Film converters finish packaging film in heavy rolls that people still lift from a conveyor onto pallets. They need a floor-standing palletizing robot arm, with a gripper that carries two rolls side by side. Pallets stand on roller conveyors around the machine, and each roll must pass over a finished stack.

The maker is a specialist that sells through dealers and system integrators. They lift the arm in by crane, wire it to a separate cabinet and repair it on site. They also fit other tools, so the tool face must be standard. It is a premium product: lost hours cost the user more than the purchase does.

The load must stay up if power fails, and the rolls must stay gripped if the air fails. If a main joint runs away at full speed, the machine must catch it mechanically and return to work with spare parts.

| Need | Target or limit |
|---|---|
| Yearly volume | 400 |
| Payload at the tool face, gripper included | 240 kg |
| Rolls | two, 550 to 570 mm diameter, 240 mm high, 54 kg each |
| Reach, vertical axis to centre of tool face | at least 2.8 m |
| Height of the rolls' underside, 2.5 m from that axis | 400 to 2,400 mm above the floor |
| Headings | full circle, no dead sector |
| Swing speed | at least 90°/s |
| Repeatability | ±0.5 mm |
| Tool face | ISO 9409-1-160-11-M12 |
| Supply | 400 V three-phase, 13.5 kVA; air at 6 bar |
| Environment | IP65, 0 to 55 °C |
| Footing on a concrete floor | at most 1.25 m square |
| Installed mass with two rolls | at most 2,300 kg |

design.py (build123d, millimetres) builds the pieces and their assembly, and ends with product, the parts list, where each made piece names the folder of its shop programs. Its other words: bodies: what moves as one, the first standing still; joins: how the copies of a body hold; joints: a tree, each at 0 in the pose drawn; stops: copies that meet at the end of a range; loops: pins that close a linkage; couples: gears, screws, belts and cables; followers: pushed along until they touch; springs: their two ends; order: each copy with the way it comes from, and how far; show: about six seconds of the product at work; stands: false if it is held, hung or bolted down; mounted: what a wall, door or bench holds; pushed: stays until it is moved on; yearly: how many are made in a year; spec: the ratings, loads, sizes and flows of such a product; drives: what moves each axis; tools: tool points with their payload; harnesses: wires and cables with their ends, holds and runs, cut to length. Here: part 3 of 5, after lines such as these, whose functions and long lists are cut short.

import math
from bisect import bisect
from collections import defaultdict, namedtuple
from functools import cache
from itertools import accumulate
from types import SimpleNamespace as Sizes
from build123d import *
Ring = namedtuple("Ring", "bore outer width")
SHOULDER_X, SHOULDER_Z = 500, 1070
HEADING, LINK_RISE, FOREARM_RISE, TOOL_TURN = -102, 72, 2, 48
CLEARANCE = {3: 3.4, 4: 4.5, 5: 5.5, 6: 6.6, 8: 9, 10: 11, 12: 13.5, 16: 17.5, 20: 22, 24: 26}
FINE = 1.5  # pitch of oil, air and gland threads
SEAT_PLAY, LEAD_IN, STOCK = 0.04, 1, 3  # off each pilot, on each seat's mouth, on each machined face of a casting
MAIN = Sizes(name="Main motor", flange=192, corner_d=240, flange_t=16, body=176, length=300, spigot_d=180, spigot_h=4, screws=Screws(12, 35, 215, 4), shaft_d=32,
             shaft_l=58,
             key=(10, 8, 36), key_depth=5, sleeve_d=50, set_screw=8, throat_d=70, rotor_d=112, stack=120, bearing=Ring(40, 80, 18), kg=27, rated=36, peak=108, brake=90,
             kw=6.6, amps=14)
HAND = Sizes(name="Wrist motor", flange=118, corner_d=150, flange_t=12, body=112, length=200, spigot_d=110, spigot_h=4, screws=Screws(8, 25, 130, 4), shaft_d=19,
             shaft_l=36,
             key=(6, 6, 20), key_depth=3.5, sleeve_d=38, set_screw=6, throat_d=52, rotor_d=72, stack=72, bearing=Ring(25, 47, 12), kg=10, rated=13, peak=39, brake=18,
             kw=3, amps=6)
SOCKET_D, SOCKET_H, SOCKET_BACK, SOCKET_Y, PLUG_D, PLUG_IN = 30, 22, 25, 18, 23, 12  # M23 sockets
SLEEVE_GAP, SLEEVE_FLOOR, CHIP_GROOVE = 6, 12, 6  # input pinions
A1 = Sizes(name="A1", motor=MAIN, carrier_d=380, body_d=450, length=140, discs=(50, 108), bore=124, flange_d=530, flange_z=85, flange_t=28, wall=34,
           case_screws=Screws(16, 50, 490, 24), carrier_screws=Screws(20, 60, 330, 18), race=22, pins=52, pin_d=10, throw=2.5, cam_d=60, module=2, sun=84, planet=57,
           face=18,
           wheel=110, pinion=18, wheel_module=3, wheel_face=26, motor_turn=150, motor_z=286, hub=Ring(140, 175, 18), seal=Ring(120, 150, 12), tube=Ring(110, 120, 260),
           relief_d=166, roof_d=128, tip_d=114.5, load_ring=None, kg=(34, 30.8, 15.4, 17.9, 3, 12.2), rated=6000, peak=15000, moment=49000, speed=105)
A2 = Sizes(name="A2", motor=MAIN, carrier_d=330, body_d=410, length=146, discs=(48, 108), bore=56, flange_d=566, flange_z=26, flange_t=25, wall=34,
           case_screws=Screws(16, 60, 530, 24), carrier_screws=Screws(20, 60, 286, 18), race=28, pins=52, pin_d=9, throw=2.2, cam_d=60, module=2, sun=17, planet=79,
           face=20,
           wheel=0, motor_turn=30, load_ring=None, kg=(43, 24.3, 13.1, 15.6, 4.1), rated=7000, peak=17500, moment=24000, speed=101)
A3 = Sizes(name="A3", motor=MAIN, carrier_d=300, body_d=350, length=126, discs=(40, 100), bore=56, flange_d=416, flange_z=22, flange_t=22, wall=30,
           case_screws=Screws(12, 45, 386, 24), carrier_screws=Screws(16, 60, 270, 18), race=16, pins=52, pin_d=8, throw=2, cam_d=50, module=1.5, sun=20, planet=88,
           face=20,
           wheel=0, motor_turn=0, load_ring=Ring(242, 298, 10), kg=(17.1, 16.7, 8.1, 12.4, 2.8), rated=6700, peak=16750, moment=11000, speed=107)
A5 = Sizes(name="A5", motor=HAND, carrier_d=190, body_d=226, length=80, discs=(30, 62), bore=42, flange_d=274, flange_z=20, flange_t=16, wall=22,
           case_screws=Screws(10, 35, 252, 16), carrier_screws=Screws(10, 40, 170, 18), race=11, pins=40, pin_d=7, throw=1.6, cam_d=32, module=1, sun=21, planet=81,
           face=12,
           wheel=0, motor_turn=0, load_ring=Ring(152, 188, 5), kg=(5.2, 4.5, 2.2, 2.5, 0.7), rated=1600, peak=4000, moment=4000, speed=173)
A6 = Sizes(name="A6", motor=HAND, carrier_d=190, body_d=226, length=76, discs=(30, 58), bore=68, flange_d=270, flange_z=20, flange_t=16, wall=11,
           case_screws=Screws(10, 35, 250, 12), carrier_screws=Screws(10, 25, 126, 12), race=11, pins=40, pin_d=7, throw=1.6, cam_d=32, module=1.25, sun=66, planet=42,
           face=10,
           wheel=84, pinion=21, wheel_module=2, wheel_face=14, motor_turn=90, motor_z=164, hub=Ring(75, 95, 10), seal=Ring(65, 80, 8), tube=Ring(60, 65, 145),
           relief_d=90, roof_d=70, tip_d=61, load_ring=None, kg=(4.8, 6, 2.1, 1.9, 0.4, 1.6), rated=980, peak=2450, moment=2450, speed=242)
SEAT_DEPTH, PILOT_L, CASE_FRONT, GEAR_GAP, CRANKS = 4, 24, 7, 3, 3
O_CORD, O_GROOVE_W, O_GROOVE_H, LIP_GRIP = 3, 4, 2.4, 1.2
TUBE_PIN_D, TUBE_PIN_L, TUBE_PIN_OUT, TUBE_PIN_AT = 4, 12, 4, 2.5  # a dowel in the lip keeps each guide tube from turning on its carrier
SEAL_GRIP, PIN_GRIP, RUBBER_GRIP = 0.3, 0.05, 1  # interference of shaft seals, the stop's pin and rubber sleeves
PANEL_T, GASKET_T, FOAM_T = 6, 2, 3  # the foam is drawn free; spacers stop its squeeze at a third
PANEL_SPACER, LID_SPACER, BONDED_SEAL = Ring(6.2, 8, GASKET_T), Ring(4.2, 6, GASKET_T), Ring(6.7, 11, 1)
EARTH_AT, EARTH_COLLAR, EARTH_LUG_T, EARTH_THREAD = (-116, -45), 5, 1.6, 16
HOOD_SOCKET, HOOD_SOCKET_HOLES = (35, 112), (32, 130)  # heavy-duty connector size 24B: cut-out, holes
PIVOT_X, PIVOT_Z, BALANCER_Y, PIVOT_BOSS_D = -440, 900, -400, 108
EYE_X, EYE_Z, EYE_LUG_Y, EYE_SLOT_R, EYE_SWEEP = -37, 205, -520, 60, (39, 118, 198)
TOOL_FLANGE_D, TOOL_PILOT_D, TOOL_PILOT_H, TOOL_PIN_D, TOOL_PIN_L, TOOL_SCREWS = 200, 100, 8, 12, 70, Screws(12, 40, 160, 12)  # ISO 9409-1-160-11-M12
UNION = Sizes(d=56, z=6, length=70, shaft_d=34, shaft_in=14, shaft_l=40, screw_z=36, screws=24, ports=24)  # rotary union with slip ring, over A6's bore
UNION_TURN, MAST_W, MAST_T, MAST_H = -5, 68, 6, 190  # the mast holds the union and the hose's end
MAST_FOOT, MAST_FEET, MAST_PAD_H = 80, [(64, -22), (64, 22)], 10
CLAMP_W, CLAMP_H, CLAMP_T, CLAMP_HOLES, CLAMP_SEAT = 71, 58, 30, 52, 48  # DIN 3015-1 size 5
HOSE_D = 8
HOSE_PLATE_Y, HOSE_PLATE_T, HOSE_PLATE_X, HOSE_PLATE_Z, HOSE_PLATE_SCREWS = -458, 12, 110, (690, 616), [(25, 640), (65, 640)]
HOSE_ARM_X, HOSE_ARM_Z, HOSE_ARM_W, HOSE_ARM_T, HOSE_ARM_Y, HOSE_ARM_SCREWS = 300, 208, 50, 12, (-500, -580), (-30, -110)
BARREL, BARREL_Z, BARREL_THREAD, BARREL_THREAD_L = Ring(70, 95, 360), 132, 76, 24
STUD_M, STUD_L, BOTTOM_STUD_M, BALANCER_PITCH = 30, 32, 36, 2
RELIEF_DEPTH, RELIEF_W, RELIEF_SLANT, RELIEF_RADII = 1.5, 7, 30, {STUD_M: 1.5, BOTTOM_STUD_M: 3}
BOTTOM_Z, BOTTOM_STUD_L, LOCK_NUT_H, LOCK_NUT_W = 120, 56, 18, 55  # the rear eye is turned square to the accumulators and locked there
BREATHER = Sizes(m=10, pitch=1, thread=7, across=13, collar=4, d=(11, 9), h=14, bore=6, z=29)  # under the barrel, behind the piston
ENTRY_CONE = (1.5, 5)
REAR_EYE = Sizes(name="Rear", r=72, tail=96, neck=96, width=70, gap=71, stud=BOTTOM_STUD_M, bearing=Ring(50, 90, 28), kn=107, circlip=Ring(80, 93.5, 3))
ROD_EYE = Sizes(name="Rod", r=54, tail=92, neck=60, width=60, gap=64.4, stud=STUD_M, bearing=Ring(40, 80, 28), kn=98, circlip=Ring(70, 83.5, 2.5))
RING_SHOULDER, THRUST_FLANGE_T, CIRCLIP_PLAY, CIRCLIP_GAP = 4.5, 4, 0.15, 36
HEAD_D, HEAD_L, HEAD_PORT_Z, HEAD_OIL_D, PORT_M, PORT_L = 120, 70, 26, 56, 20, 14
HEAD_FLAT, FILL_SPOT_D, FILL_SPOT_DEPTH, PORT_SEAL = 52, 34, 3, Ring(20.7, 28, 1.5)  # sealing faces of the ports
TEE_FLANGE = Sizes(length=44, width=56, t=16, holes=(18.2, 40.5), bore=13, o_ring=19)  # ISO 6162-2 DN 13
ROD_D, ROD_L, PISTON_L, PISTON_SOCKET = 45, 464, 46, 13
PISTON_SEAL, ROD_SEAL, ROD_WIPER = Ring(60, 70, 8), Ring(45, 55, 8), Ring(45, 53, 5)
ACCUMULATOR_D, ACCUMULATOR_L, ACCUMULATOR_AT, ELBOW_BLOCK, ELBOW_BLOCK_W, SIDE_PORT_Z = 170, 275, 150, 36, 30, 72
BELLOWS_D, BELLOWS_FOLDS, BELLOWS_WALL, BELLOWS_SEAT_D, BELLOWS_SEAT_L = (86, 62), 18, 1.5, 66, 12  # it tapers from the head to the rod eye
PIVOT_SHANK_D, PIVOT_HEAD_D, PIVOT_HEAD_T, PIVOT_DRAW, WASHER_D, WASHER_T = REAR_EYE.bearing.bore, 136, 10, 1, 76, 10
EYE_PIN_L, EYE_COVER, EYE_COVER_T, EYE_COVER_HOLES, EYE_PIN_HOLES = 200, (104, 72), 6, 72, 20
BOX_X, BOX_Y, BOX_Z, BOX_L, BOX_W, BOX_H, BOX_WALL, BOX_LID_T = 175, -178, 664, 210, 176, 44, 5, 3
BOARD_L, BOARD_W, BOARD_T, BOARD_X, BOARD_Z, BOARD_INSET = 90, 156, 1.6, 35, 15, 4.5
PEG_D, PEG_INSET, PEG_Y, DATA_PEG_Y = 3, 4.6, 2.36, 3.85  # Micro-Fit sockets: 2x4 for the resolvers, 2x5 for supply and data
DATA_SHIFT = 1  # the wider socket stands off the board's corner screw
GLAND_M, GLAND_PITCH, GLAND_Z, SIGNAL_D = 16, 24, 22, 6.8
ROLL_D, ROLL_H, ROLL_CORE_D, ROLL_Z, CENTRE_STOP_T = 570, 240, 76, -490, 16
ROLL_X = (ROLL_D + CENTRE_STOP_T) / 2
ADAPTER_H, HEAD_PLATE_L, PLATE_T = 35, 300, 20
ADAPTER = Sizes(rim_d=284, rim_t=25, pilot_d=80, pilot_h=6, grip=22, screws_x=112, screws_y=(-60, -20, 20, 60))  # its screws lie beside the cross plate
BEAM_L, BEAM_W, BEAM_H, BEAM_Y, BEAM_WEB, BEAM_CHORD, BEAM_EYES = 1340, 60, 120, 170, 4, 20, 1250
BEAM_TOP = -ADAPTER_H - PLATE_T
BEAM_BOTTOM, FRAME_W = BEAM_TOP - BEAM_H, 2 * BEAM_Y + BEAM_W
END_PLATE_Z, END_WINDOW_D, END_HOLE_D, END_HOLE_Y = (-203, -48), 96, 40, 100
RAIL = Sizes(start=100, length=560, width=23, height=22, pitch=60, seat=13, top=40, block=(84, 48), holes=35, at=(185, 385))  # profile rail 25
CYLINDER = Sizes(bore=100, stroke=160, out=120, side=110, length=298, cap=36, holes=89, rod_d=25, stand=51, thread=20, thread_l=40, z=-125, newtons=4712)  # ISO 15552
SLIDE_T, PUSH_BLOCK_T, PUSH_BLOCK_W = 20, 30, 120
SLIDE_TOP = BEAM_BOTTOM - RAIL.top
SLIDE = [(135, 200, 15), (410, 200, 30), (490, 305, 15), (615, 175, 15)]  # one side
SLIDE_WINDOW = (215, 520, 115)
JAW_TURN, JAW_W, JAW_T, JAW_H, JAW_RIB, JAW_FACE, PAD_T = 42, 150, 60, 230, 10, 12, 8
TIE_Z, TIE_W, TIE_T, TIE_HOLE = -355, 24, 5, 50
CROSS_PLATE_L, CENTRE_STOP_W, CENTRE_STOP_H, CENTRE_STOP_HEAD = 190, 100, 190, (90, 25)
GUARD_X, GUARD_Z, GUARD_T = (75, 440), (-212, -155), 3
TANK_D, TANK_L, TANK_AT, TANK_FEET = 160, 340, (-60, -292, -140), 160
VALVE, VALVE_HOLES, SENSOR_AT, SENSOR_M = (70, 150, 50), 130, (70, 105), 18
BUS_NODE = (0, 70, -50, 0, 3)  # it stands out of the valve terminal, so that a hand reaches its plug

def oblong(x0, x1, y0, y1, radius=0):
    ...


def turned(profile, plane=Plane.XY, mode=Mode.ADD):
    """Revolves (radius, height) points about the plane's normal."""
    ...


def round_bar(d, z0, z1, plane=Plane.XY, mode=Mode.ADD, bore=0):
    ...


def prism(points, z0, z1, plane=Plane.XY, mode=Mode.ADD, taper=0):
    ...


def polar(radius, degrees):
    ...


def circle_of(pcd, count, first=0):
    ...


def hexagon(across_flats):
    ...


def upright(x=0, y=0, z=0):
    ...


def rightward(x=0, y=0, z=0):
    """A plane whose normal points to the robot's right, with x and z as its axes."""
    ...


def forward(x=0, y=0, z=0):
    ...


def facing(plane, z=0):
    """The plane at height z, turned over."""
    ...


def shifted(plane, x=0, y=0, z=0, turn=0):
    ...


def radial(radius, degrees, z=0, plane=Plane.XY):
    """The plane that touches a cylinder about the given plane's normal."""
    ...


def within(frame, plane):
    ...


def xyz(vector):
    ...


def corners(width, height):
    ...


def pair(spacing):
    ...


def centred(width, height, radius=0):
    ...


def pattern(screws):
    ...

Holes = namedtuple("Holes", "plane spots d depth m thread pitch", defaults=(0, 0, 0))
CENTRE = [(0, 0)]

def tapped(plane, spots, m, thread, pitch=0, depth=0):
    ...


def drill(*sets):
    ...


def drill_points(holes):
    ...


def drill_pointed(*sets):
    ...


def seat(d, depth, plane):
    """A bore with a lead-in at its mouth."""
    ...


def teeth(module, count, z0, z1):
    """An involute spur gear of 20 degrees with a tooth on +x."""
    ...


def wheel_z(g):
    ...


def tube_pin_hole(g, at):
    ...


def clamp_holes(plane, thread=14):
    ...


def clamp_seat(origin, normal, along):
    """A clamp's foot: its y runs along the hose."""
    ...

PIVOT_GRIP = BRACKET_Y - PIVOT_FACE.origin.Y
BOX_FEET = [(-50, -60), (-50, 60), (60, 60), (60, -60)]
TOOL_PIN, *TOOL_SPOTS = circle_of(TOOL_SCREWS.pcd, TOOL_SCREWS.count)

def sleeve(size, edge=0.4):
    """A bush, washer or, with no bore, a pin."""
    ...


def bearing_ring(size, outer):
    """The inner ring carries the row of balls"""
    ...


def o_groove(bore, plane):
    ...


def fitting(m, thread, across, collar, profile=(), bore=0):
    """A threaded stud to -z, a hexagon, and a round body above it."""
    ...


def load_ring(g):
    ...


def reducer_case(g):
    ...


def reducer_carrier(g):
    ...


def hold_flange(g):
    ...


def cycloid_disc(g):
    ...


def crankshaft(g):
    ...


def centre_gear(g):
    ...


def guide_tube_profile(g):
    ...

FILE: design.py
def tube_socket(g):
    return Holes(facing(Plane.XY), [(x, -y) for x, y in tube_pin_hole(g, Plane.XY).spots], TUBE_PIN_D + 0.2, TUBE_PIN_OUT + 1)


def guide_tube(g):
    with BuildPart() as tube:
        turned(guide_tube_profile(g))
        drill_pointed(tube_socket(g))
    return tube.part


def pinion_teeth(g):
    """Module, number, and both ends measured from the motor's flange."""
    if g.wheel:
        return g.wheel_module, g.pinion, g.motor_z - wheel_z(g) - g.wheel_face - 1, g.motor_z - wheel_z(g) + 1
    return g.module, g.sun, g.wall + g.length + GEAR_GAP - 1, g.wall + g.length + GEAR_GAP + g.face + 1


def key_z(m):
    return m.shaft_l - CHIP_GROOVE - m.key[2] / 2


def keyway_top(m):
    return m.shaft_d / 2 - m.key_depth + m.key[1] + 0.3


def set_screw_hole(m):
    wall = (m.sleeve_d - m.shaft_d) / 2
    return tapped(radial(m.sleeve_d / 2, 180, key_z(m)), CENTRE, m.set_screw, wall + 4)


def input_pinion(g):
    m, (module, count, start, end) = g.motor, pinion_teeth(g)
    r, neck, floor, shoulder = m.sleeve_d / 2, module * (count - 3) / 2, m.shaft_l + 1, m.shaft_l + SLEEVE_FLOOR
    with BuildPart() as pinion:
        turned([(0, SLEEVE_GAP), (r, SLEEVE_GAP), (r, shoulder), (neck, shoulder), (neck, start), (0, start)])
        teeth(module, count, start, end)
        seat(m.shaft_d, floor - SLEEVE_GAP, facing(Plane.XY, SLEEVE_GAP))
        round_bar(2 * keyway_top(m) + 2, floor - CHIP_GROOVE, floor, mode=Mode.SUBTRACT)
        prism(oblong(0, keyway_top(m), -m.key[0] / 2, m.key[0] / 2), 0, floor, mode=Mode.SUBTRACT)
        drill(set_screw_hole(m))
    return pinion.part


# ======== Servo motors with brake and resolver

def motor_stations(m):
    """Where the stator, the rear bearing, the brake and the end cap begin."""
    stator = -m.bearing.width - 8 - 0.05 * m.length
    rear = stator - m.stack - 0.05 * m.length - 4
    return stator, rear, rear - m.bearing.width - 2, 2 * SOCKET_BACK - m.length


def stator_d(m):
    return m.body - 14


def octagon(m):
    return [(*p, 8) for p in circle_of(m.body / math.cos(math.pi / 8), 8, 22.5)]


def motor_sockets(m):
    """The mouths of the power socket and of the resolver socket."""
    return [forward(m.body / 2 + SOCKET_H, side * SOCKET_Y, SOCKET_BACK - m.length) for side in (1, -1)]


def motor_housing(m):
    stator, rear, brake, cap = motor_stations(m)
    r, seat_r, w = stator_d(m) / 2, m.bearing.outer / 2, m.bearing.width
    with BuildPart() as housing:
        prism(centred(m.flange, m.flange), -m.flange_t, 0)
        round_bar(m.corner_d, -m.flange_t, 0, mode=Mode.INTERSECT)
        prism(octagon(m), cap, -m.flange_t)
        round_bar(m.spigot_d - SEAT_PLAY, 0, m.spigot_h)
        turned([(0, m.spigot_h), (seat_r - 3, m.spigot_h), (seat_r - 3, -4), (seat_r, -4), (seat_r, -4 - w), (r, -4 - w), (r, rear), (seat_r, rear), (seat_r, rear - w),
                (seat_r - 3, rear - w), (seat_r - 3, brake), (r, brake), (r, cap), (0, cap)], mode=Mode.SUBTRACT)
        drill(Holes(Plane.XY, pattern(m.screws), CLEARANCE[m.screws.m], m.flange_t))
    return housing.part


def motor_cap(m):
    cap = motor_stations(m)[3]
    with BuildPart() as lid:
        prism(octagon(m), -m.length, cap)
        chamfer(lid.faces().sort_by(Axis.Z)[0].edges(), 5)
        chamfer(lid.faces().sort_by(Axis.Z)[-1].edges(), 1.5)
        for mouth in motor_sockets(m):
            round_bar(SOCKET_D, -SOCKET_H - 14, -PLUG_IN, mouth)
            round_bar(PLUG_D, -PLUG_IN, 0, mouth)
            round_bar(PLUG_D - 3, -2, 0, mouth, Mode.SUBTRACT)
        turned([(0, cap), (stator_d(m) / 2, cap), (stator_d(m) / 2, cap - 10), (m.bearing.outer / 2, cap - 10), (m.bearing.outer / 2, 6 - m.length), (0, 6 - m.length)],
               mode=Mode.SUBTRACT)
    return lid.part


def motor_stator(m):
    z, r0, r1, head = motor_stations(m)[0], m.rotor_d / 2 + 0.8, stator_d(m) / 2, 0.05 * m.length
    with BuildPart() as stator:
        turned(oblong(r0, r1, z - m.stack, z))
        turned(oblong(r0 + 2, r1 - 3, z - m.stack - head, z + head, 3))
    return stator.part


def brake_disc(m):
    """Radius and both faces."""
    brake = motor_stations(m)[2]
    return 0.36 * stator_d(m), brake - 10, brake - 4


def motor_rotor(m):
    stator, rear, _, cap = motor_stations(m)
    j, front, (width, _, length) = m.bearing.bore / 2, -4 - m.bearing.width, m.key
    with BuildPart() as rotor:
        turned([(0, m.shaft_l), (m.shaft_d / 2 - 1, m.shaft_l), (m.shaft_d / 2 - 0.01, m.shaft_l - 1), (m.shaft_d / 2 - 0.01, SLEEVE_GAP), (j, SLEEVE_GAP), (j, front),
                (j + 3, front),
                (j + 3, stator), (m.rotor_d / 2, stator), (m.rotor_d / 2, stator - m.stack), (j + 3, stator - m.stack), (j + 3, rear), (j, rear), (j, cap - 30),
                (0, cap - 30)])
        round_bar(2 * brake_disc(m)[0], *brake_disc(m)[1:])
        with BuildSketch(forward(m.shaft_d / 2, 0, key_z(m))):
            SlotOverall(length, width, rotation=90)
        extrude(amount=-m.key_depth, mode=Mode.SUBTRACT)
    return rotor.part


def motor_key(m):
    with BuildPart() as key:
        with BuildSketch(forward(m.shaft_d / 2 - m.key_depth, 0, key_z(m))):
            SlotOverall(m.key[2], m.key[0], rotation=90)
        extrude(amount=m.key[1])
    return key.part


def motor_brake(m):
    (_, _, z, cap), (disc, back, front), j, r = motor_stations(m), brake_disc(m), m.bearing.bore / 2 + 2, stator_d(m) / 2
    with BuildPart() as brake:
        turned([(j, z), (r, z), (r, cap), (j, cap), (j, back - 0.2), (disc + 2, back - 0.2), (disc + 2, front + 0.2), (j, front + 0.2)])
    return brake.part


def motor_resolver(m):
    cap = motor_stations(m)[3]
    with BuildPart() as resolver:
        round_bar(m.bearing.outer, cap - 28, cap - 10, bore=m.bearing.bore + 1)
    return resolver.part


def motor_o_ring(m):
    return m.spigot_d - 2 * O_CORD


def motor_seal(m):
    return Ring(m.bearing.bore, m.bearing.outer - 6, 7)


# ======== Counterbalance

BARREL_END = BARREL_Z + BARREL.width

BALANCER_SPAN = (Vector(EYE_X, EYE_Z).rotate(Axis.Z, LINK_RISE) + (SHOULDER_X - PIVOT_X, SHOULDER_Z - PIVOT_Z)).length
TEE_PORTS, FILL_PORT = [radial(HEAD_FLAT, turn, HEAD_PORT_Z) for turn in (0, 180)], radial(HEAD_D / 2 - FILL_SPOT_DEPTH, 90, HEAD_PORT_Z)
HEAD_HOLES = [tapped(FILL_PORT, CENTRE, PORT_M, PORT_L + 4, FINE, (HEAD_D - HEAD_OIL_D) / 2),
              *(Holes(plane, CENTRE, TEE_FLANGE.bore, HEAD_FLAT - HEAD_OIL_D / 2 + 2) for plane in TEE_PORTS),
              *(tapped(shifted(plane, turn=90), corners(*TEE_FLANGE.holes), 8, 16) for plane in TEE_PORTS)]


def eye_thread(eye):
    return tapped(forward(eye.tail), CENTRE, eye.stud, STUD_L + 3, BALANCER_PITCH)


def eye_outline(eye, plane=Plane.XY):
    turn = math.degrees(math.atan2(eye.neck / 2, eye.tail) + math.acos(eye.r / math.hypot(eye.tail, eye.neck / 2)))
    with BuildSketch(plane) as sketch:
        with BuildLine():
            Polyline(polar(eye.r, -turn), (eye.tail, -eye.neck / 2), (eye.tail, eye.neck / 2), polar(eye.r, turn))
            ThreePointArc(polar(eye.r, turn), (-eye.r, 0), polar(eye.r, -turn))
        make_face()
    return sketch.sketch


def circlip_groove(eye):
    """Both flanks, from the eye's middle."""
    return eye.bearing.width / 2, eye.bearing.width / 2 + eye.circlip.width + CIRCLIP_PLAY


def balancer_eye(eye):
    with BuildPart() as block:
        extrude(eye_outline(eye), eye.width / 2, both=True)
        for side in (Plane.XY, facing(Plane.XY)):
            seat(eye.bearing.outer, eye.width / 2, side.offset(eye.width / 2))
            round_bar(eye.circlip.outer, *circlip_groove(eye), side, Mode.SUBTRACT)
        drill_pointed(eye_thread(eye))
    return block.part


def thrust_length(eye):
    return (eye.gap - eye.bearing.width) / 2


def thrust_ring_profile(eye):
    bore, rim, length = eye.bearing.bore / 2, eye.bearing.outer / 2 - 0.5, thrust_length(eye)
    return [(bore + 0.05, 0), (rim, 0), (rim, THRUST_FLANGE_T), (bore + RING_SHOULDER, THRUST_FLANGE_T), (bore + RING_SHOULDER, length), (bore + 0.05, length)]


def thrust_ring(eye):
    with BuildPart() as ring:
        turned(thrust_ring_profile(eye))
    return ring.part


def make_rear_thrust_ring():
    return thrust_ring(REAR_EYE)


def make_rod_thrust_ring():
    return thrust_ring(ROD_EYE)


def make_rear_eye():
    return balancer_eye(REAR_EYE)


def make_rod_eye():
    return balancer_eye(ROD_EYE)


def thread_end(d, shoulder, length):
    """A male thread from its chamfered tip to the relief at its shoulder; length has the sign of its way."""
    way, r, root = math.copysign(1, length), d / 2, d / 2 - RELIEF_DEPTH
    if d in RELIEF_RADII:
        floor = RELIEF_W - RELIEF_DEPTH / math.tan(math.radians(RELIEF_SLANT))
        relief = [(r, shoulder + way * RELIEF_W), (root, shoulder + way * floor, RELIEF_RADII[d]), (root, shoulder, RELIEF_RADII[d])]
    else:
        relief = [(r, shoulder + way * O_GROOVE_W), (root, shoulder + way * O_GROOVE_W), (root, shoulder)]
    return [(root, shoulder + length), (r, shoulder + length - way * RELIEF_DEPTH), *relief]


def make_barrel_bottom():
    t = BARREL_Z - BOTTOM_Z
    with BuildPart() as bottom:
        turned([(0, -BOTTOM_STUD_L), *thread_end(BOTTOM_STUD_M, 0, -BOTTOM_STUD_L), (BARREL.outer / 2, 0), (BARREL.outer / 2, t),
                *thread_end(BARREL_THREAD, t, BARREL_THREAD_L)[::-1], (0, t + BARREL_THREAD_L)])
    return bottom.part


BARREL_VENT = tapped(radial(BARREL.outer / 2, 180, BREATHER.z), CENTRE, BREATHER.m, BREATHER.thread + 1, BREATHER.pitch, 14)  # the idle side breathes
BARREL_O_RING, BARREL_SEAL_R = 72, BARREL_THREAD / 2 - 1.5 + O_GROOVE_H  # it is stretched into the relief of the head's thread
BARREL_MOUTH = [(BARREL_SEAL_R + 0.5, 0), (BARREL_SEAL_R, LEAD_IN), (BARREL_SEAL_R, O_GROOVE_W)]
BARREL_ENTRY = [(BARREL.bore / 2 + ENTRY_CONE[0], BARREL_THREAD_L + 5), (BARREL.bore / 2, BARREL_THREAD_L + 5 + ENTRY_CONE[1])]


def make_barrel():
    r1, t, length = BARREL.outer / 2, BARREL_THREAD / 2, BARREL.width
    end = [*BARREL_MOUTH, (t, BARREL_MOUTH[-1][1]), (t, BARREL_THREAD_L), (t + 0.5, BARREL_THREAD_L), (t + 0.5, BARREL_THREAD_L + 5), *BARREL_ENTRY]
    with BuildPart() as barrel:
        turned([(r1, 0), *end, *((r, length - z) for r, z in end[::-1]), (r1, length)])
        drill(BARREL_VENT)
    return barrel.part


ROD_SEAL_Z, ROD_WIPER_Z, HEAD_OIL_Z = 52, 74, 38


def make_cylinder_head():
    r, top, bore = HEAD_D / 2, HEAD_L + BELLOWS_SEAT_L, ROD_D / 2
    with BuildPart() as head:
        turned([(HEAD_OIL_D / 2, -BARREL_THREAD_L), *thread_end(BARREL_THREAD, 0, -BARREL_THREAD_L), (r - 3, 0), (r, 3), (r, HEAD_L - 3), (r - 3, HEAD_L),
                (BELLOWS_SEAT_D / 2, HEAD_L),
                (BELLOWS_SEAT_D / 2, top), (bore, top), (bore, HEAD_OIL_Z + 1), (bore + 1, HEAD_OIL_Z), (HEAD_OIL_D / 2, HEAD_OIL_Z)])
        for ring, z in ((ROD_SEAL, ROD_SEAL_Z), (ROD_WIPER, ROD_WIPER_Z)):
            round_bar(ring.outer, z, z + ring.width, mode=Mode.SUBTRACT)
        for plane in TEE_PORTS:
            prism(centred(HEAD_D, 2 * HEAD_L), 0, r, plane, Mode.SUBTRACT)
        round_bar(FILL_SPOT_D, 0, r, FILL_PORT, Mode.SUBTRACT)
        drill(*HEAD_HOLES)
    return head.part


ROD_PLAY, PISTON_PLAY, PISTON_SEAL_Z = 0.08, 0.1, 18
PISTON_FLOOR, PISTON_O_RING = PISTON_L - PISTON_SOCKET, ROD_D - 1
PISTON_GROOVE_Z = PISTON_FLOOR + ENTRY_CONE[1] + 1
PISTON_THREAD, PISTON_SPANNER = tapped(upright(z=PISTON_L), CENTRE, STUD_M, PISTON_L + 4, BALANCER_PITCH), Holes(facing(Plane.XY), pair(50), 8, 9)


def make_piston_rod():
    r, (rise, run) = (ROD_D - ROD_PLAY) / 2, ENTRY_CONE
    with BuildPart() as rod:
        turned([(0, -STUD_L), *thread_end(STUD_M, 0, -STUD_L), (r - rise, 0), (r, run), (r, ROD_L - run), (r - rise, ROD_L), *thread_end(STUD_M, ROD_L, STUD_L)[::-1],
                (0, ROD_L + STUD_L)])
    return rod.part


def make_piston():
    with BuildPart() as piston:
        round_bar(BARREL.bore - PISTON_PLAY, 0, PISTON_L)
        chamfer(piston.edges().filter_by(GeomType.CIRCLE), LEAD_IN)
        round_bar(BARREL.bore, PISTON_SEAL_Z, PISTON_SEAL_Z + PISTON_SEAL.width, mode=Mode.SUBTRACT, bore=PISTON_SEAL.bore)
        seat(ROD_D, PISTON_SOCKET, PISTON_THREAD.plane)
        round_bar(ROD_D + 2 * O_GROOVE_H, PISTON_GROOVE_Z, PISTON_GROOVE_Z + O_GROOVE_W, mode=Mode.SUBTRACT)
        drill(PISTON_THREAD, PISTON_SPANNER)
        drill_points(PISTON_SPANNER)
    return piston.part


BELLOWS_L = BALANCER_SPAN - ROD_EYE.tail - BARREL_END - HEAD_L
BELLOWS_CLIPS = [Ring(d := seat_d - RUBBER_GRIP + 2 * BELLOWS_WALL, d + 1.6, 9) for seat_d in (BELLOWS_SEAT_D, ROD_D)]


def make_bellows():
    count, (large, small), cuff = 2 * BELLOWS_FOLDS, BELLOWS_D, BELLOWS_SEAT_L
    folds = [((large + (small - large) * k / count) / 2 if k % 2 else ROD_D / 2 + 4, cuff + k * (BELLOWS_L - 2 * cuff) / count, 2 * BELLOWS_WALL) for k in range(1, count)]
    head, eye = ([(clip.bore / 2, z, BELLOWS_WALL) for z in (start, start + cuff)] for clip, start in zip(BELLOWS_CLIPS, (0, BELLOWS_L - cuff)))
    skin = [*head, *folds, *eye]
    with BuildPart() as bellows:
        turned([*((r, z) for r, z, _ in skin), *((r - wall, z) for r, z, wall in skin[::-1])])
    return bellows.part


ELBOW_REACH = ACCUMULATOR_AT - HEAD_FLAT
ELBOW_PORTS = [forward(ELBOW_BLOCK / 2 + 6, 0, ELBOW_REACH), radial(ELBOW_BLOCK_W / 2, 90, SIDE_PORT_Z)]
ELBOW_HOLES = [tapped(plane, CENTRE, PORT_M, PORT_L + 2.5, FINE, PORT_L + 3) for plane in ELBOW_PORTS]


def make_accumulator_tee():
    f = TEE_FLANGE
    with BuildPart() as tee:
        prism(centred(f.length, f.width, 6), 0, f.t)
        round_bar(24, f.t, ELBOW_REACH)
        prism(oblong(-ELBOW_BLOCK / 2, ELBOW_BLOCK / 2 + 6, -ELBOW_BLOCK_W / 2, ELBOW_BLOCK_W / 2), SIDE_PORT_Z - ELBOW_BLOCK_W / 2, ELBOW_REACH + ELBOW_BLOCK / 2)
        o_groove(f.o_ring, Plane.XY)
        drill(*ELBOW_HOLES, Holes(ELBOW_PORTS[0], CENTRE, 10, ELBOW_BLOCK / 2 + 6), Holes(facing(Plane.XY), CENTRE, 11, ELBOW_REACH + 6),
              Holes(upright(z=f.t), corners(*f.holes), CLEARANCE[8], f.t))
    return tee.part


def make_accumulator():
    r, length = ACCUMULATOR_D / 2, ACCUMULATOR_L
    with BuildPart() as vessel:
        add(fitting(PORT_M, PORT_L, 41, 16, [(18, 16), (18, 20), (r, 20, 64), (r, length, 72), (12, length), (12, length + 10)]))
        turned([(0, -PORT_L), (5, -PORT_L), (5, 28), (r - 7, 28, 58), (r - 7, length - 8, 66), (0, length - 8)], mode=Mode.SUBTRACT)
    return vessel.part


def make_pressure_gauge():
    with BuildPart() as gauge:
        add(fitting(PORT_M, PORT_L, 27, 16))
        turned([(0, 16), (34, 16, 4), (34, 46), (30, 46), (30, 43), (0, 43)])
    return gauge.part


def make_fill_valve():
    return fitting(PORT_M, PORT_L, 27, 8, [(9, 8), (9, 22)])


def make_bursting_disc():
    return fitting(PORT_M, PORT_L, 27, 12)


def make_breather():
    """The air passes through its porous cone; the thread's taper is drawn parallel"""
    b, (foot, tip) = BREATHER, BREATHER.d
    with BuildPart() as breather:
        add(fitting(b.m, b.thread, b.across, b.collar, [(foot / 2, b.collar), (tip / 2, b.h, 2)]))
        round_bar(b.bore, -b.thread, b.h - 2, mode=Mode.SUBTRACT)
    return breather.part


PIVOT_THREAD = tapped(facing(Plane.XY, PIVOT_DRAW - PIVOT_GRIP), CENTRE, 16, 34)


def pivot_pin_profile():
    """Its screw draws the step under its head against the bearing's inner ring, the thrust ring and the column's boss."""
    shank, step, r = (PIVOT_SHANK_D - SEAT_PLAY / 2) / 2, PIVOT_SHANK_D / 2 + RING_SHOULDER, PIVOT_HEAD_D / 2
    end, shoulder, head = PIVOT_THREAD.plane.origin.Z, REAR_EYE.gap - thrust_length(REAR_EYE), REAR_EYE.gap
    return [(0, end), (shank - 1, end), (shank, end + 1), (shank, shoulder), (step, shoulder), (step, head), (r, head), (r, head + PIVOT_HEAD_T - 3),
            (r - 3, head + PIVOT_HEAD_T), (0, head + PIVOT_HEAD_T)]


def make_pivot_pin():
    with BuildPart() as pin:
        turned(pivot_pin_profile())
        drill(PIVOT_THREAD)
    return pin.part


def make_pivot_washer():
    with BuildPart() as washer:
        round_bar(WASHER_D, 0, WASHER_T, bore=CLEARANCE[16])
    return washer.part


EYE_PIN_THREADS = tapped(upright(z=EYE_PIN_L), pair(EYE_PIN_HOLES), 8, 18)


def make_eye_pin():
    with BuildPart() as pin:
        round_bar(ROD_EYE.bearing.bore - SEAT_PLAY / 2, 0, EYE_PIN_L)
        chamfer(pin.edges().filter_by(GeomType.CIRCLE), LEAD_IN)
        drill(EYE_PIN_THREADS)
    return pin.part


def make_eye_cover():
    with BuildPart() as cover:
        with BuildSketch():
            SlotOverall(*EYE_COVER)
        extrude(amount=EYE_COVER_T)
        drill(Holes(upright(z=EYE_COVER_T), pair(EYE_COVER_HOLES) + pair(EYE_PIN_HOLES), CLEARANCE[8], EYE_COVER_T))
    return cover.part


# ======== Hose brackets, sockets and the converter box

SIDE_CLAMPS = [clamp_seat((HOSE_PLATE_X, z, HOSE_PLATE_T), (0, 0, 1), (1, 0, 0)) for z in HOSE_PLATE_Z]
HOSE_PLATE_HOLES = [clamp_holes(plane) for plane in SIDE_CLAMPS]
ELBOW_CLAMPS = [clamp_seat((0, y, 0), (0, 0, -1), (4, 1, 0)) for y in HOSE_ARM_Y]
HOSE_ARM_HOLES = [clamp_holes(plane) for plane in ELBOW_CLAMPS]


def make_hose_plate():
    (high, low), (x, z), half = HOSE_PLATE_Z, HOSE_PLATE_SCREWS[0], CLAMP_W / 2 + 4
    with BuildPart() as plate:
        prism([(x - 20, z - 20, 10), (HOSE_PLATE_X - 20, low - half, 10), (HOSE_PLATE_X + 20, low - half, 10), (HOSE_PLATE_X + 20, high + half, 10),
               (HOSE_PLATE_X - 20, high + half, 10),
               (x - 20, z + 20, 10)], 0, HOSE_PLATE_T)
        drill(Holes(upright(z=HOSE_PLATE_T), HOSE_PLATE_SCREWS, CLEARANCE[10] + 1, HOSE_PLATE_T), *HOSE_PLATE_HOLES)
    return plate.part


def make_hose_arm():
    with BuildPart() as arm:
        prism(oblong(-HOSE_ARM_W / 2, HOSE_ARM_W / 2, HOSE_ARM_Y[1] - 45, HOSE_ARM_SCREWS[0] + 20, 10), 0, HOSE_ARM_T)
        drill(Holes(upright(z=HOSE_ARM_T), [(0, y) for y in HOSE_ARM_SCREWS], CLEARANCE[10] + 1, HOSE_ARM_T), *HOSE_ARM_HOLES)
    return arm.part


MAST_X = CLAMP_H / 2
MAST_CLAMP = clamp_seat((MAST_X, 0, MAST_H - CLAMP_T / 2), (-1, 0, 0), (0, 0, 1))
UNION_HOLES = tapped(forward(MAST_X, 0, UNION.z + UNION.screw_z), pair(UNION.screws), 6, 12)
MAST_HOLES = [Holes(upright(z=MAST_T), MAST_FEET, CLEARANCE[8], MAST_T), Holes(UNION_HOLES.plane.offset(MAST_T), UNION_HOLES.spots, CLEARANCE[6], MAST_T),
              clamp_holes(MAST_CLAMP, MAST_T + 3)]


def make_union_mast():
    x, t = MAST_X, MAST_T
    with BuildPart() as mast:
        prism([(x, MAST_H), (x, 0, 2 * t), (MAST_FOOT, 0), (MAST_FOOT, t), (x + t, t, t), (x + t, MAST_H)], -MAST_W / 2, MAST_W / 2, rightward())
        drill(*MAST_HOLES)
    return mast.part


def make_union_housing():
    u = UNION
    with BuildPart() as housing:
        round_bar(u.d, u.z, u.z + u.length)
        chamfer(housing.edges().filter_by(GeomType.CIRCLE), 2)
        prism(centred(u.screws + 14, u.screws), 0, -MAST_X, UNION_HOLES.plane)
        round_bar(u.shaft_d + SEAT_PLAY, u.z, u.z + u.shaft_in + 0.5, mode=Mode.SUBTRACT)
        drill(UNION_HOLES)
    return housing.part


def make_union_rotor():
    with BuildPart() as rotor:
        round_bar(UNION.shaft_d, UNION.z - UNION.shaft_l, UNION.z + UNION.shaft_in)
        chamfer(rotor.edges().filter_by(GeomType.CIRCLE), LEAD_IN)
    return rotor.part


HOOD_BASE_H, HOOD_PLUG_H, HOOD_FLANGE_T = 29, 100, 5
ROUND_SOCKET_H, BULKHEAD_THREAD, HOOD_GLAND_L, FLOOR_DUCT_X = 24, 18, 58, -610
HOOD_OUTLET = rightward(0, -HOOD_SOCKET[1] / 2 - 2, HOOD_BASE_H + 0.6 * HOOD_PLUG_H)


def make_motor_socket():
    width, height = HOOD_SOCKET
    with BuildPart() as socket:
        prism(centred(width + 10, HOOD_SOCKET_HOLES[1] + 12, 4), 0, HOOD_FLANGE_T)
        prism(centred(width + 7, height + 8, 5), 0, HOOD_BASE_H)
        prism(centred(width - 2, height - 2, 3), -PANEL_T - 10, 0)
        drill(Holes(upright(z=HOOD_FLANGE_T), corners(*HOOD_SOCKET_HOLES), CLEARANCE[4], HOOD_FLANGE_T))
    return socket.part


def make_motor_plug():
    width, height = HOOD_SOCKET
    with BuildPart() as plug:
        prism(centred(width + 12, height + 12, 8), HOOD_BASE_H, HOOD_BASE_H + HOOD_PLUG_H, taper=2)
        prism(hexagon(40), 0, 24, HOOD_OUTLET)
        turned([(0, 24), (19, 24), (19, HOOD_GLAND_L - 8), (14, HOOD_GLAND_L), (0, HOOD_GLAND_L)], HOOD_OUTLET)
    return plug.part


def make_round_socket():
    return fitting(PORT_M, PANEL_T + 6, 27, 6, [(11.5, 6), (11.5, ROUND_SOCKET_H)])


def make_air_bulkhead():
    return fitting(PORT_M, BULKHEAD_THREAD, 24, 8, [(9, 8), (9, ROUND_SOCKET_H)], HOSE_D)


def make_bus_bulkhead():
    return fitting(GLAND_M, BULKHEAD_THREAD, 19, 8, [(6, 8), (6, ROUND_SOCKET_H)])


def make_earth_stud():
    return fitting(8, EARTH_THREAD, 17, EARTH_COLLAR, [(4, EARTH_COLLAR), (4, EARTH_COLLAR + 11)])


def make_cable_gland():
    return fitting(GLAND_M, BOX_WALL + 2, 19, 5, [(9, 5), (9, 20, 3)], SIGNAL_D)


LID_SPOTS = corners(BOX_L - 14, BOX_W - 14)
BOARD_SPOTS = corners(BOARD_L - 2 * BOARD_INSET, BOARD_W - 2 * BOARD_INSET)
GLAND_WALL = Plane((-BOX_L / 2, 0, GLAND_Z), x_dir=(0, -1, 0), z_dir=(-1, 0, 0))
GLAND_SPOTS = [(GLAND_PITCH * (k - 2.5), 0) for k in range(6)]
SOCKET_ROWS = [-row - DATA_SHIFT * (k == 0) for k, (row, _) in enumerate(GLAND_SPOTS)]
BOX_POCKET_R = 22
BOX_HOLES = [tapped(upright(z=BOX_H), LID_SPOTS, 4, 11), Holes(upright(z=BOX_WALL), BOX_FEET, CLEARANCE[6], BOX_WALL),
             tapped(upright(BOARD_X, 0, BOX_WALL), BOARD_SPOTS, 3, BOX_WALL + 1)]
GLAND_HOLES = tapped(GLAND_WALL, GLAND_SPOTS, GLAND_M, BOX_WALL + 4, FINE)


def make_converter_box():
    with BuildPart() as box:
        prism(centred(BOX_L, BOX_W, 6), 0, BOX_H)
        prism(centred(BOX_L - 2 * BOX_WALL, BOX_W - 2 * BOX_WALL, BOX_POCKET_R), BOX_WALL, BOX_H, mode=Mode.SUBTRACT)
        drill(*BOX_HOLES, GLAND_HOLES)
    return box.part


def make_converter_lid():
    with BuildPart() as lid:
        prism(centred(BOX_L, BOX_W, 6), 0, BOX_LID_T)
        drill(Holes(upright(z=BOX_LID_T), LID_SPOTS, CLEARANCE[4], BOX_LID_T))
    return lid.part


def make_lid_gasket():
    with BuildPart() as gasket:
        prism(centred(BOX_L, BOX_W, 6), 0, FOAM_T)
        prism(centred(BOX_L - 2 * BOX_WALL, BOX_W - 2 * BOX_WALL, BOX_POCKET_R), 0, FOAM_T, mode=Mode.SUBTRACT)
        drill(Holes(upright(z=FOAM_T), LID_SPOTS, LID_SPACER.outer, FOAM_T))
    return gasket.part


def make_converter_board():
    with BuildPart() as board:
        prism(centred(BOARD_L, BOARD_W), 0, BOARD_T)
        drill(Holes(upright(z=BOARD_T), BOARD_SPOTS, 3.2, BOARD_T))
        for k, row in enumerate(SOCKET_ROWS):
            y = PEG_Y if k else DATA_PEG_Y
            drill(Holes(upright(PEG_INSET - BOARD_L / 2, row, BOARD_T), [(0, -y), (0, y)], PEG_D, BOARD_T))
    return board.part


def make_board_spacer():
    return sleeve(Ring(3.2, 6, BOARD_Z - BOX_WALL), 0.2)


# ======== Gripper

HEAD_PLATE_SPOTS = [(x, side * BEAM_Y) for x in (-120, -40, 40, 120) for side in (-1, 1)]
RAIL_XS = [RAIL.start + 40 + RAIL.pitch * k for k in range(9)]
CHORD_Z = [BEAM_TOP - BEAM_CHORD / 2, BEAM_BOTTOM + BEAM_CHORD / 2]
GUARD_SPOTS = [(x, CHORD_Z[1]) for x in (GUARD_X[0] + 45, GUARD_X[1] - 20)]
TANK_SPOTS = [(TANK_AT[0] + x, CHORD_Z[0]) for x, _ in pair(TANK_FEET)]
CROSS_SPOTS = corners(CROSS_PLATE_L - 70, 2 * BEAM_Y)
BUSHING, UNION_BUSHING = (Ring(bore, A6.tube.bore, 30) for bore in (12, UNION.shaft_d - RUBBER_GRIP))
BEAM_HOLES = {"top": [tapped(upright(z=BEAM_TOP), [(x, 0) for x, y in HEAD_PLATE_SPOTS if y > 0] + pair(BEAM_EYES), 10, BEAM_CHORD + 3)],
              "bottom": [tapped(facing(Plane.XY, BEAM_BOTTOM), [(side * x, 0) for x in RAIL_XS for side in (-1, 1)], 6, 14),
                         tapped(facing(Plane.XY, BEAM_BOTTOM), pair(CROSS_PLATE_L - 70), 10, BEAM_CHORD + 3)],
              "side": [tapped(rightward(y=-BEAM_W / 2), [(side * x, z) for x, z in GUARD_SPOTS for side in (-1, 1)], 6, 12),
                       tapped(rightward(y=-BEAM_W / 2), TANK_SPOTS, 8, 18)],
              "ends": [tapped(radial(BEAM_L / 2, turn), [(0, z) for z in CHORD_Z], 10, 24) for turn in (0, 180)]}


def adapter_profile():
    bore, pilot, r, rim, spigot = BUSHING.outer / 2, (TOOL_PILOT_D - SEAT_PLAY) / 2, TOOL_FLANGE_D / 2, ADAPTER.rim_d / 2, ADAPTER.pilot_d / 2 - 0.1
    tip, step = -ADAPTER_H - ADAPTER.pilot_h, ADAPTER.rim_t - ADAPTER_H
    return [(bore, tip), (spigot - 1, tip), (spigot, tip + 1), (spigot, -ADAPTER_H), (rim, -ADAPTER_H), (rim, step), (r, step), (r, 0), (pilot, 0),
            (pilot, TOOL_PILOT_H - 3), (pilot - 1, TOOL_PILOT_H - 2), (bore, TOOL_PILOT_H - 2)]


ADAPTER_FACE, FRAME_SPOTS = facing(Plane.XY, -ADAPTER_H), [(side * ADAPTER.screws_x, y) for side in (-1, 1) for y in ADAPTER.screws_y]
ADAPTER_HOLES = [tapped(ADAPTER_FACE, FRAME_SPOTS, TOOL_SCREWS.m, ADAPTER.rim_t + 4), Holes(ADAPTER_FACE, [TOOL_PIN], TOOL_PIN_D + 0.2, ADAPTER_H),
                 Holes(ADAPTER_FACE, TOOL_SPOTS, CLEARANCE[TOOL_SCREWS.m], ADAPTER_H), Holes(ADAPTER_FACE, TOOL_SPOTS, 20, ADAPTER_H - ADAPTER.grip)]


def make_gripper_adapter():
    with BuildPart() as adapter:
        turned(adapter_profile())
        drill(*ADAPTER_HOLES)
    return adapter.part


HEAD_PLATE_HOLES = [Holes(upright(z=PLATE_T), spots, d, PLATE_T)
                    for spots, d in ((FRAME_SPOTS, CLEARANCE[TOOL_SCREWS.m]), (HEAD_PLATE_SPOTS, CLEARANCE[10]), ([TOOL_PIN], TOOL_PIN_D + 0.2))]


def make_head_plate():
    with BuildPart() as plate:
        prism(centred(HEAD_PLATE_L, FRAME_W, 12), 0, PLATE_T)
        round_bar(ADAPTER.pilot_d, 0, PLATE_T, mode=Mode.SUBTRACT)
        drill(*HEAD_PLATE_HOLES)
    return plate.part


BEAM_HOLLOW = oblong(BEAM_WEB - BEAM_W / 2, BEAM_W / 2 - BEAM_WEB, BEAM_BOTTOM + BEAM_CHORD, BEAM_TOP - BEAM_CHORD)


def make_gripper_beam():
    with BuildPart() as beam:
        prism(oblong(-BEAM_W / 2, BEAM_W / 2, BEAM_BOTTOM, BEAM_TOP), -BEAM_L / 2, BEAM_L / 2, forward())
        prism(BEAM_HOLLOW, -BEAM_L / 2, BEAM_L / 2, forward(), Mode.SUBTRACT)
        for holes in BEAM_HOLES.values():
            drill(*holes)
    return beam.part


END_SPOTS = [(side * BEAM_Y, z) for side in (-1, 1) for z in CHORD_Z]
CYLINDER_SPOTS = [(y, CYLINDER.z + z) for y, z in corners(CYLINDER.holes, CYLINDER.holes)]
END_PLATE_HOLES = [Holes(upright(z=PLATE_T), END_SPOTS + CYLINDER_SPOTS, CLEARANCE[10], PLATE_T)]


def make_end_plate():
    with BuildPart() as plate:
        prism(oblong(-FRAME_W / 2, FRAME_W / 2, *END_PLATE_Z, 8), 0, PLATE_T)
        top = upright(0, CYLINDER.z, PLATE_T)
        drill(Holes(top, CENTRE, END_WINDOW_D, PLATE_T), Holes(top, pair(2 * END_HOLE_Y), END_HOLE_D, PLATE_T), *END_PLATE_HOLES)
    return plate.part


STOP_SPOTS = corners(64, 70)
SENSOR_SPOTS = [SENSOR_AT, (-SENSOR_AT[0], -SENSOR_AT[1])]
VALVE_SPOTS = [(-VALVE[0] / 2 + 10, VALVE_HOLES / 2), (VALVE[0] / 2 - 10, -VALVE_HOLES / 2)]
CROSS_PLATE_HOLES = [Holes(upright(z=PLATE_T), CROSS_SPOTS, CLEARANCE[10], PLATE_T), Holes(upright(z=PLATE_T), STOP_SPOTS, CLEARANCE[8], PLATE_T),
                     Holes(upright(z=PLATE_T), STOP_SPOTS, 15, 9),
                     tapped(upright(z=PLATE_T), VALVE_SPOTS, 6, 13), tapped(upright(z=PLATE_T), SENSOR_SPOTS, SENSOR_M, PLATE_T + 2, 1)]


def make_cross_plate():
    with BuildPart() as plate:
        prism(centred(CROSS_PLATE_L, FRAME_W - 4, 12), 0, PLATE_T)
        drill(*CROSS_PLATE_HOLES)
    return plate.part


CENTRE_STOP_HOLES = tapped(Plane.XY, STOP_SPOTS, 8, 12)


def centre_stop_profile(top=0):
    """A T that bears one jaw's whole force; its tip leads in between the rolls."""
    head, neck, stem = CENTRE_STOP_HEAD[0] / 2, -CENTRE_STOP_HEAD[1], CENTRE_STOP_T / 2
    side = [(stem - 4, -CENTRE_STOP_H), (stem, 25 - CENTRE_STOP_H), (stem, neck, 20), (head, neck), (head, top)]
    return [*side, *((-x, *rest) for x, *rest in side[::-1])]


def make_centre_stop():
    with BuildPart() as stop:
        prism(centre_stop_profile(), -CENTRE_STOP_W / 2, CENTRE_STOP_W / 2, rightward())
        drill(CENTRE_STOP_HOLES)
    return stop.part


def make_rail_guard():
    with BuildPart() as guard:
        prism(oblong(*GUARD_X, *GUARD_Z, 8), -GUARD_T / 2, GUARD_T / 2)
        drill(Holes(upright(z=GUARD_T / 2), GUARD_SPOTS, CLEARANCE[6], GUARD_T))
    return guard.part


def rail_section(play=0):
    w, h = RAIL.width / 2 + play, RAIL.height + play
    side = [(w, 0), (w, 8), (w - 3, 11), (w - 3, 14), (w, 17), (w, h)]
    return [*side, *((-y, z) for y, z in side[::-1])]


def make_guide_rail():
    with BuildPart() as rail:
        prism(rail_section(), RAIL.start, RAIL.start + RAIL.length, forward())
        top, spots = upright(z=RAIL.height), [(x, 0) for x in RAIL_XS]
        drill(Holes(top, spots, 7, RAIL.height), Holes(top, spots, 11, RAIL.height - RAIL.seat))
    return rail.part


CARRIAGE_HOLES = tapped(upright(z=RAIL.top), corners(RAIL.holes, RAIL.holes), 6, 12, depth=13)


def make_guide_carriage():
    with BuildPart() as carriage:
        prism(centred(*RAIL.block, 3), 5.5, RAIL.top)
        prism(rail_section(0.03), -RAIL.block[0], RAIL.block[0], forward(), Mode.SUBTRACT)
        drill(CARRIAGE_HOLES)
    return carriage.part


CYLINDER_HOLES = tapped(facing(Plane.XY), corners(CYLINDER.holes, CYLINDER.holes), 10, 18)
CYLINDER_PORTS = [forward(CYLINDER.side / 2 + 14, 0, z) for z in (CYLINDER.cap / 2, CYLINDER.length - CYLINDER.cap / 2)]
CLOSE_PORT, OPEN_PORT = (upright(*port.origin) for port in CYLINDER_PORTS)
PILOT_PORTS = [facing(OPEN_PORT, -22), shifted(CLOSE_PORT, 0, 22, 22)]  # pressure on the opening port lifts the check valve on the closing one
PUSH_X = BEAM_L / 2 - CYLINDER.length - CYLINDER.stand - CYLINDER.out


def make_clamp_cylinder():
    c = CYLINDER
    with BuildPart() as cylinder:
        prism(centred(c.side - 4, c.side - 4, 22), 0, c.length)
        for z in (0, c.length - c.cap):
            prism(centred(c.side, c.side, 8), z, z + c.cap)
        round_bar(55, c.length, c.length + 36)
        round_bar(c.bore, c.cap, c.length - c.cap, mode=Mode.SUBTRACT)
        round_bar(c.rod_d + 0.06, c.cap, c.length + 36, mode=Mode.SUBTRACT)
        for port in CYLINDER_PORTS:  # swivel elbows with throttles
            round_bar(20, -15, 10, port)
            round_bar(16, 0, 22, upright(*port.origin))
        prism(centred(22, 44), -11, 11, shifted(CLOSE_PORT, 0, 10))  # pilot check valve
        for port in PILOT_PORTS:
            round_bar(16, -22, 0, port)
        drill(CYLINDER_HOLES)
    return cylinder.part


def make_clamp_piston():
    c = CYLINDER
    with BuildPart() as piston:
        round_bar(c.bore - 0.1, c.cap, c.length - c.cap - c.stroke)
        round_bar(c.rod_d, c.cap, c.length + c.stand)
        round_bar(c.thread, c.cap, c.length + c.stand + c.thread_l + 4)
    return piston.part


PUSH_SPOTS = [(PUSH_X - PUSH_BLOCK_T / 2, y) for y in (-45, -15, 15, 45)]
PUSH_BLOCK_TOP = CYLINDER.z + 25
PUSH_BLOCK_HOLES = [tapped(facing(Plane.XY, SLIDE_TOP), PUSH_SPOTS, 10, 24), Holes(forward(PUSH_X, 0, CYLINDER.z), CENTRE, CLEARANCE[CYLINDER.thread] - 1, PUSH_BLOCK_T)]
JAW_X = ROLL_D / 2 + PAD_T
JAW_TOP_SPOTS = [(JAW_X + x, y) for x in (14, JAW_T - 14) for y in (-42, 42)]
JAWS = [shifted(upright(ROLL_X, 0, SLIDE_TOP - SLIDE_T), turn=side * JAW_TURN) for side in (-1, 1)]
JAW_SPOTS = [tuple(jaw.from_local_coords(spot))[:2] for jaw in JAWS for spot in JAW_TOP_SPOTS]
CARRIAGE_SPOTS = [(x + dx, side * BEAM_Y + dy) for x in RAIL.at for side in (-1, 1) for dx, dy in CARRIAGE_HOLES.spots]
SLIDE_HOLES = [Holes(upright(z=SLIDE_T), PUSH_SPOTS + JAW_SPOTS, CLEARANCE[10], SLIDE_T), Holes(upright(z=SLIDE_T), CARRIAGE_SPOTS, CLEARANCE[6], SLIDE_T)]


def make_push_block():
    with BuildPart() as block:
        prism(oblong(PUSH_X - PUSH_BLOCK_T, PUSH_X, -PUSH_BLOCK_W / 2, PUSH_BLOCK_W / 2), SLIDE_TOP, PUSH_BLOCK_TOP)
        drill(*PUSH_BLOCK_HOLES)
    return block.part


def make_slide_plate():
    x0, x1, half = SLIDE_WINDOW
    with BuildPart() as plate:
        prism([*SLIDE, *((x, -y, r) for x, y, r in SLIDE[::-1])], 0, SLIDE_T)
        prism(oblong(x0, x1, -half, half, 40), 0, SLIDE_T, mode=Mode.SUBTRACT)
        drill(*SLIDE_HOLES)
    return plate.part


JAW_BACK, JAW_TIE_Z = forward(JAW_X + JAW_T), TIE_Z - SLIDE_TOP + SLIDE_T
JAW_POCKETS = [oblong(y0, y1, z0, z1, 11) for y0, y1 in ((JAW_RIB - JAW_W / 2, -JAW_RIB / 2), (JAW_RIB / 2, JAW_W / 2 - JAW_RIB))
               for z0, z1 in ((JAW_RIB - JAW_H, JAW_TIE_Z - TIE_W / 2), (JAW_TIE_Z + TIE_W / 2, -34))]
PAD = oblong(-JAW_W / 2, JAW_W / 2, -JAW_H, -15, 6)
JAW_HOLES = [tapped(JAW_BACK, [(y, JAW_TIE_Z) for y in (-TIE_HOLE, TIE_HOLE)], 8, 18), tapped(Plane.XY, JAW_TOP_SPOTS, 10, 24)]


def make_jaw():
    with BuildPart() as jaw:
        prism(oblong(JAW_X, JAW_X + JAW_T, -JAW_W / 2, JAW_W / 2), -JAW_H, 0)
        for pocket in JAW_POCKETS:
            prism(pocket, 0, JAW_FACE - JAW_T, JAW_BACK, Mode.SUBTRACT)
        drill(*JAW_HOLES)
    return jaw.part


def make_jaw_pad():
    with BuildPart() as pad:
        prism(PAD, 0, PAD_T)
    return pad.part


TIE_KNEE, TIE_END = JAW_W / 2 + 12, TIE_HOLE - 18


def make_tie_strap():
    spot = lambda out, along: tuple(JAWS[1].from_local_coords((JAW_X + JAW_T + out, -along)))[:2]
    inner, outer = spot(0, TIE_KNEE), spot(TIE_T, TIE_KNEE + TIE_T * math.tan(math.radians(JAW_TURN / 2)))
    half = [(*inner, 2 * TIE_T), spot(0, TIE_END), spot(TIE_T, TIE_END), (*outer, 3 * TIE_T)]
    with BuildPart() as strap:
        prism([*half, *((x, -y, *r) for x, y, *r in half[::-1])], TIE_Z - TIE_W / 2, TIE_Z + TIE_W / 2)
        for jaw, side in zip(JAWS, (1, -1)):
            drill(Holes(within(jaw, JAW_BACK.offset(TIE_T)), [(side * TIE_HOLE, JAW_TIE_Z)], CLEARANCE[8] + 1, TIE_T))
    return strap.part


TANK_FOOT_T = 5
TANK_PORT = upright(TANK_AT[0], TANK_AT[1], TANK_AT[2] + TANK_D / 2 + 18)
TANK_INLET = shifted(TANK_PORT, TANK_FEET / 2)

def make_air_reservoir():
    (x, y, z), r, side = TANK_AT, TANK_D / 2, rightward(y=-FRAME_W / 2)
    with BuildPart() as tank:
        turned([(0, -TANK_L / 2), (r, -TANK_L / 2, 60), (r, TANK_L / 2, 60), (0, TANK_L / 2)], forward(x, y, z))
        for foot, top in TANK_SPOTS:
            prism(oblong(foot - 20, foot + 20, z - 15, top + 10), 0, TANK_FOOT_T, side)
            prism(oblong(foot - 20, foot + 20, z - 15, z + 15), 0, 20, side)
        for port in (TANK_PORT, TANK_INLET):
            round_bar(18, -22, 0, port)
        turned([(0, 2 - TANK_L / 2), (r - 2, 2 - TANK_L / 2, 58), (r - 2, TANK_L / 2 - 2, 58), (0, TANK_L / 2 - 2)], forward(x, y, z), Mode.SUBTRACT)
        drill(Holes(side.offset(TANK_FOOT_T), TANK_SPOTS, CLEARANCE[8], TANK_FOOT_T), *(Holes(port, CENTRE, HOSE_D, 24) for port in (TANK_PORT, TANK_INLET)))
    return tank.part


def make_valve_terminal():
    length, width, height = VALVE
    with BuildPart() as valve:
        prism(centred(length, width, 3), 0, 10)
        prism(centred(length, width - 40, 3), 0, height)
        prism(oblong(*BUS_NODE), 0, height - 10)
        drill(Holes(upright(z=10), VALVE_SPOTS, CLEARANCE[6], 10))
    return valve.part


def make_roll_sensor():
    with BuildPart() as sensor:
        round_bar(SENSOR_M, -PLATE_T - 20, 12)
        prism(hexagon(24), 0, 4)
    return sensor.part


def make_film_roll():
    with BuildPart() as roll:
        round_bar(ROLL_D, 0, ROLL_H, bore=ROLL_CORE_D)
    return roll.part


# ======== The joints' pieces

def make_a1_reducer_case():
    return reducer_case(A1)


def make_a1_reducer_carrier():
    return reducer_carrier(A1)


def make_a1_hold_flange():
    return hold_flange(A1)


def make_a1_cycloid_disc():
    return cycloid_disc(A1)


def make_a1_crankshaft():
    return crankshaft(A1)


def make_a1_input_pinion():
    return input_pinion(A1)


def make_a1_centre_gear():
    return centre_gear(A1)


def make_a1_guide_tube():
    return guide_tube(A1)


def make_a2_reducer_case():
    return reducer_case(A2)


def make_a2_reducer_carrier():
    return reducer_carrier(A2)


def make_a2_hold_flange():
    return hold_flange(A2)


def make_a2_cycloid_disc():
    return cycloid_disc(A2)


def make_a2_crankshaft():
    return crankshaft(A2)


def make_a2_input_pinion():
    return input_pinion(A2)


def make_a3_reducer_case():
    return reducer_case(A3)


def make_a3_reducer_carrier():
    return reducer_carrier(A3)


def make_a3_hold_flange():
    return hold_flange(A3)


def make_a3_cycloid_disc():
    return cycloid_disc(A3)


def make_a3_crankshaft():
    return crankshaft(A3)


def make_a3_input_pinion():
    return input_pinion(A3)


def make_a3_load_ring():
    return load_ring(A3)


def make_a5_reducer_case():
    return reducer_case(A5)


def make_a5_reducer_carrier():
    return reducer_carrier(A5)


def make_a5_hold_flange():
    return hold_flange(A5)


def make_a5_cycloid_disc():
    return cycloid_disc(A5)


def make_a5_crankshaft():
    return crankshaft(A5)


def make_a5_input_pinion():
    return input_pinion(A5)


def make_a5_load_ring():
    return load_ring(A5)


def make_a6_reducer_case():
    return reducer_case(A6)


def make_a6_reducer_carrier():
    return reducer_carrier(A6)


def make_a6_hold_flange():
    return hold_flange(A6)


def make_a6_cycloid_disc():
    return cycloid_disc(A6)


def make_a6_crankshaft():
    return crankshaft(A6)


def make_a6_input_pinion():
    return input_pinion(A6)


def make_a6_centre_gear():
    return centre_gear(A6)


def make_a6_guide_tube():
    return guide_tube(A6)


def make_main_motor_housing():
    return motor_housing(MAIN)


def make_main_motor_cap():
    return motor_cap(MAIN)


def make_main_motor_stator():
    return motor_stator(MAIN)


def make_main_motor_rotor():
    return motor_rotor(MAIN)


def make_main_motor_key():
    return motor_key(MAIN)


def make_main_motor_brake():
    return motor_brake(MAIN)


def make_main_motor_resolver():
    return motor_resolver(MAIN)


def make_wrist_motor_housing():
    return motor_housing(HAND)


def make_wrist_motor_cap():
    return motor_cap(HAND)


def make_wrist_motor_stator():
    return motor_stator(HAND)


def make_wrist_motor_rotor():
    return motor_rotor(HAND)


def make_wrist_motor_key():
    return motor_key(HAND)


def make_wrist_motor_brake():
    return motor_brake(HAND)


def make_wrist_motor_resolver():
    return motor_resolver(HAND)


# ======== Bill of materials

STEEL_DENSITY = 0.00785
ORANGE, BLACK, CHARCOAL = "#ee7430 paint", "#222328 paint", "#2b2a31 paint"
IRON, CAST_ALUMINIUM, ALUMINIUM = "ductile iron", "aluminium A356", "aluminium 6061-T6"
STEEL, S355, TEMPERED = "mild steel S235", "structural steel S355", "alloy steel 42CrMo4"


def made(material, finish, *names):
    return {name: {"folder": name.lower().replace(" ", "_"), "material": material, "finish": finish} for name in names}


def bought(name, material, finish, grams, *threads):
    return {"bought": name, "material": material, "finish": finish, "grams": round(grams) or grams, **({"threads": list(threads)} if threads else {})}


def thread(d, pitch, z0, z1, male=True):
    return {"male": male, "d": d, "pitch": pitch, "from": [0, 0, z0], "to": [0, 0, z1]}


def threads_of(*sets):
    return [{"male": False, "d": h.m, "pitch": h.pitch, "from": xyz(h.plane.from_local_coords((*spot, 0))), "to": xyz(h.plane.from_local_coords((*spot, -h.thread)))}
            for h in sets for spot in h.spots]


def bearing_pieces(name, unit, size, shape=bearing_ring):
    return {f"{name} bearing {ring} ring": bought(unit, "bearing steel", "ground steel", STEEL_DENSITY * shape(size, ring == "outer").volume) for ring in ("outer", "inner")}
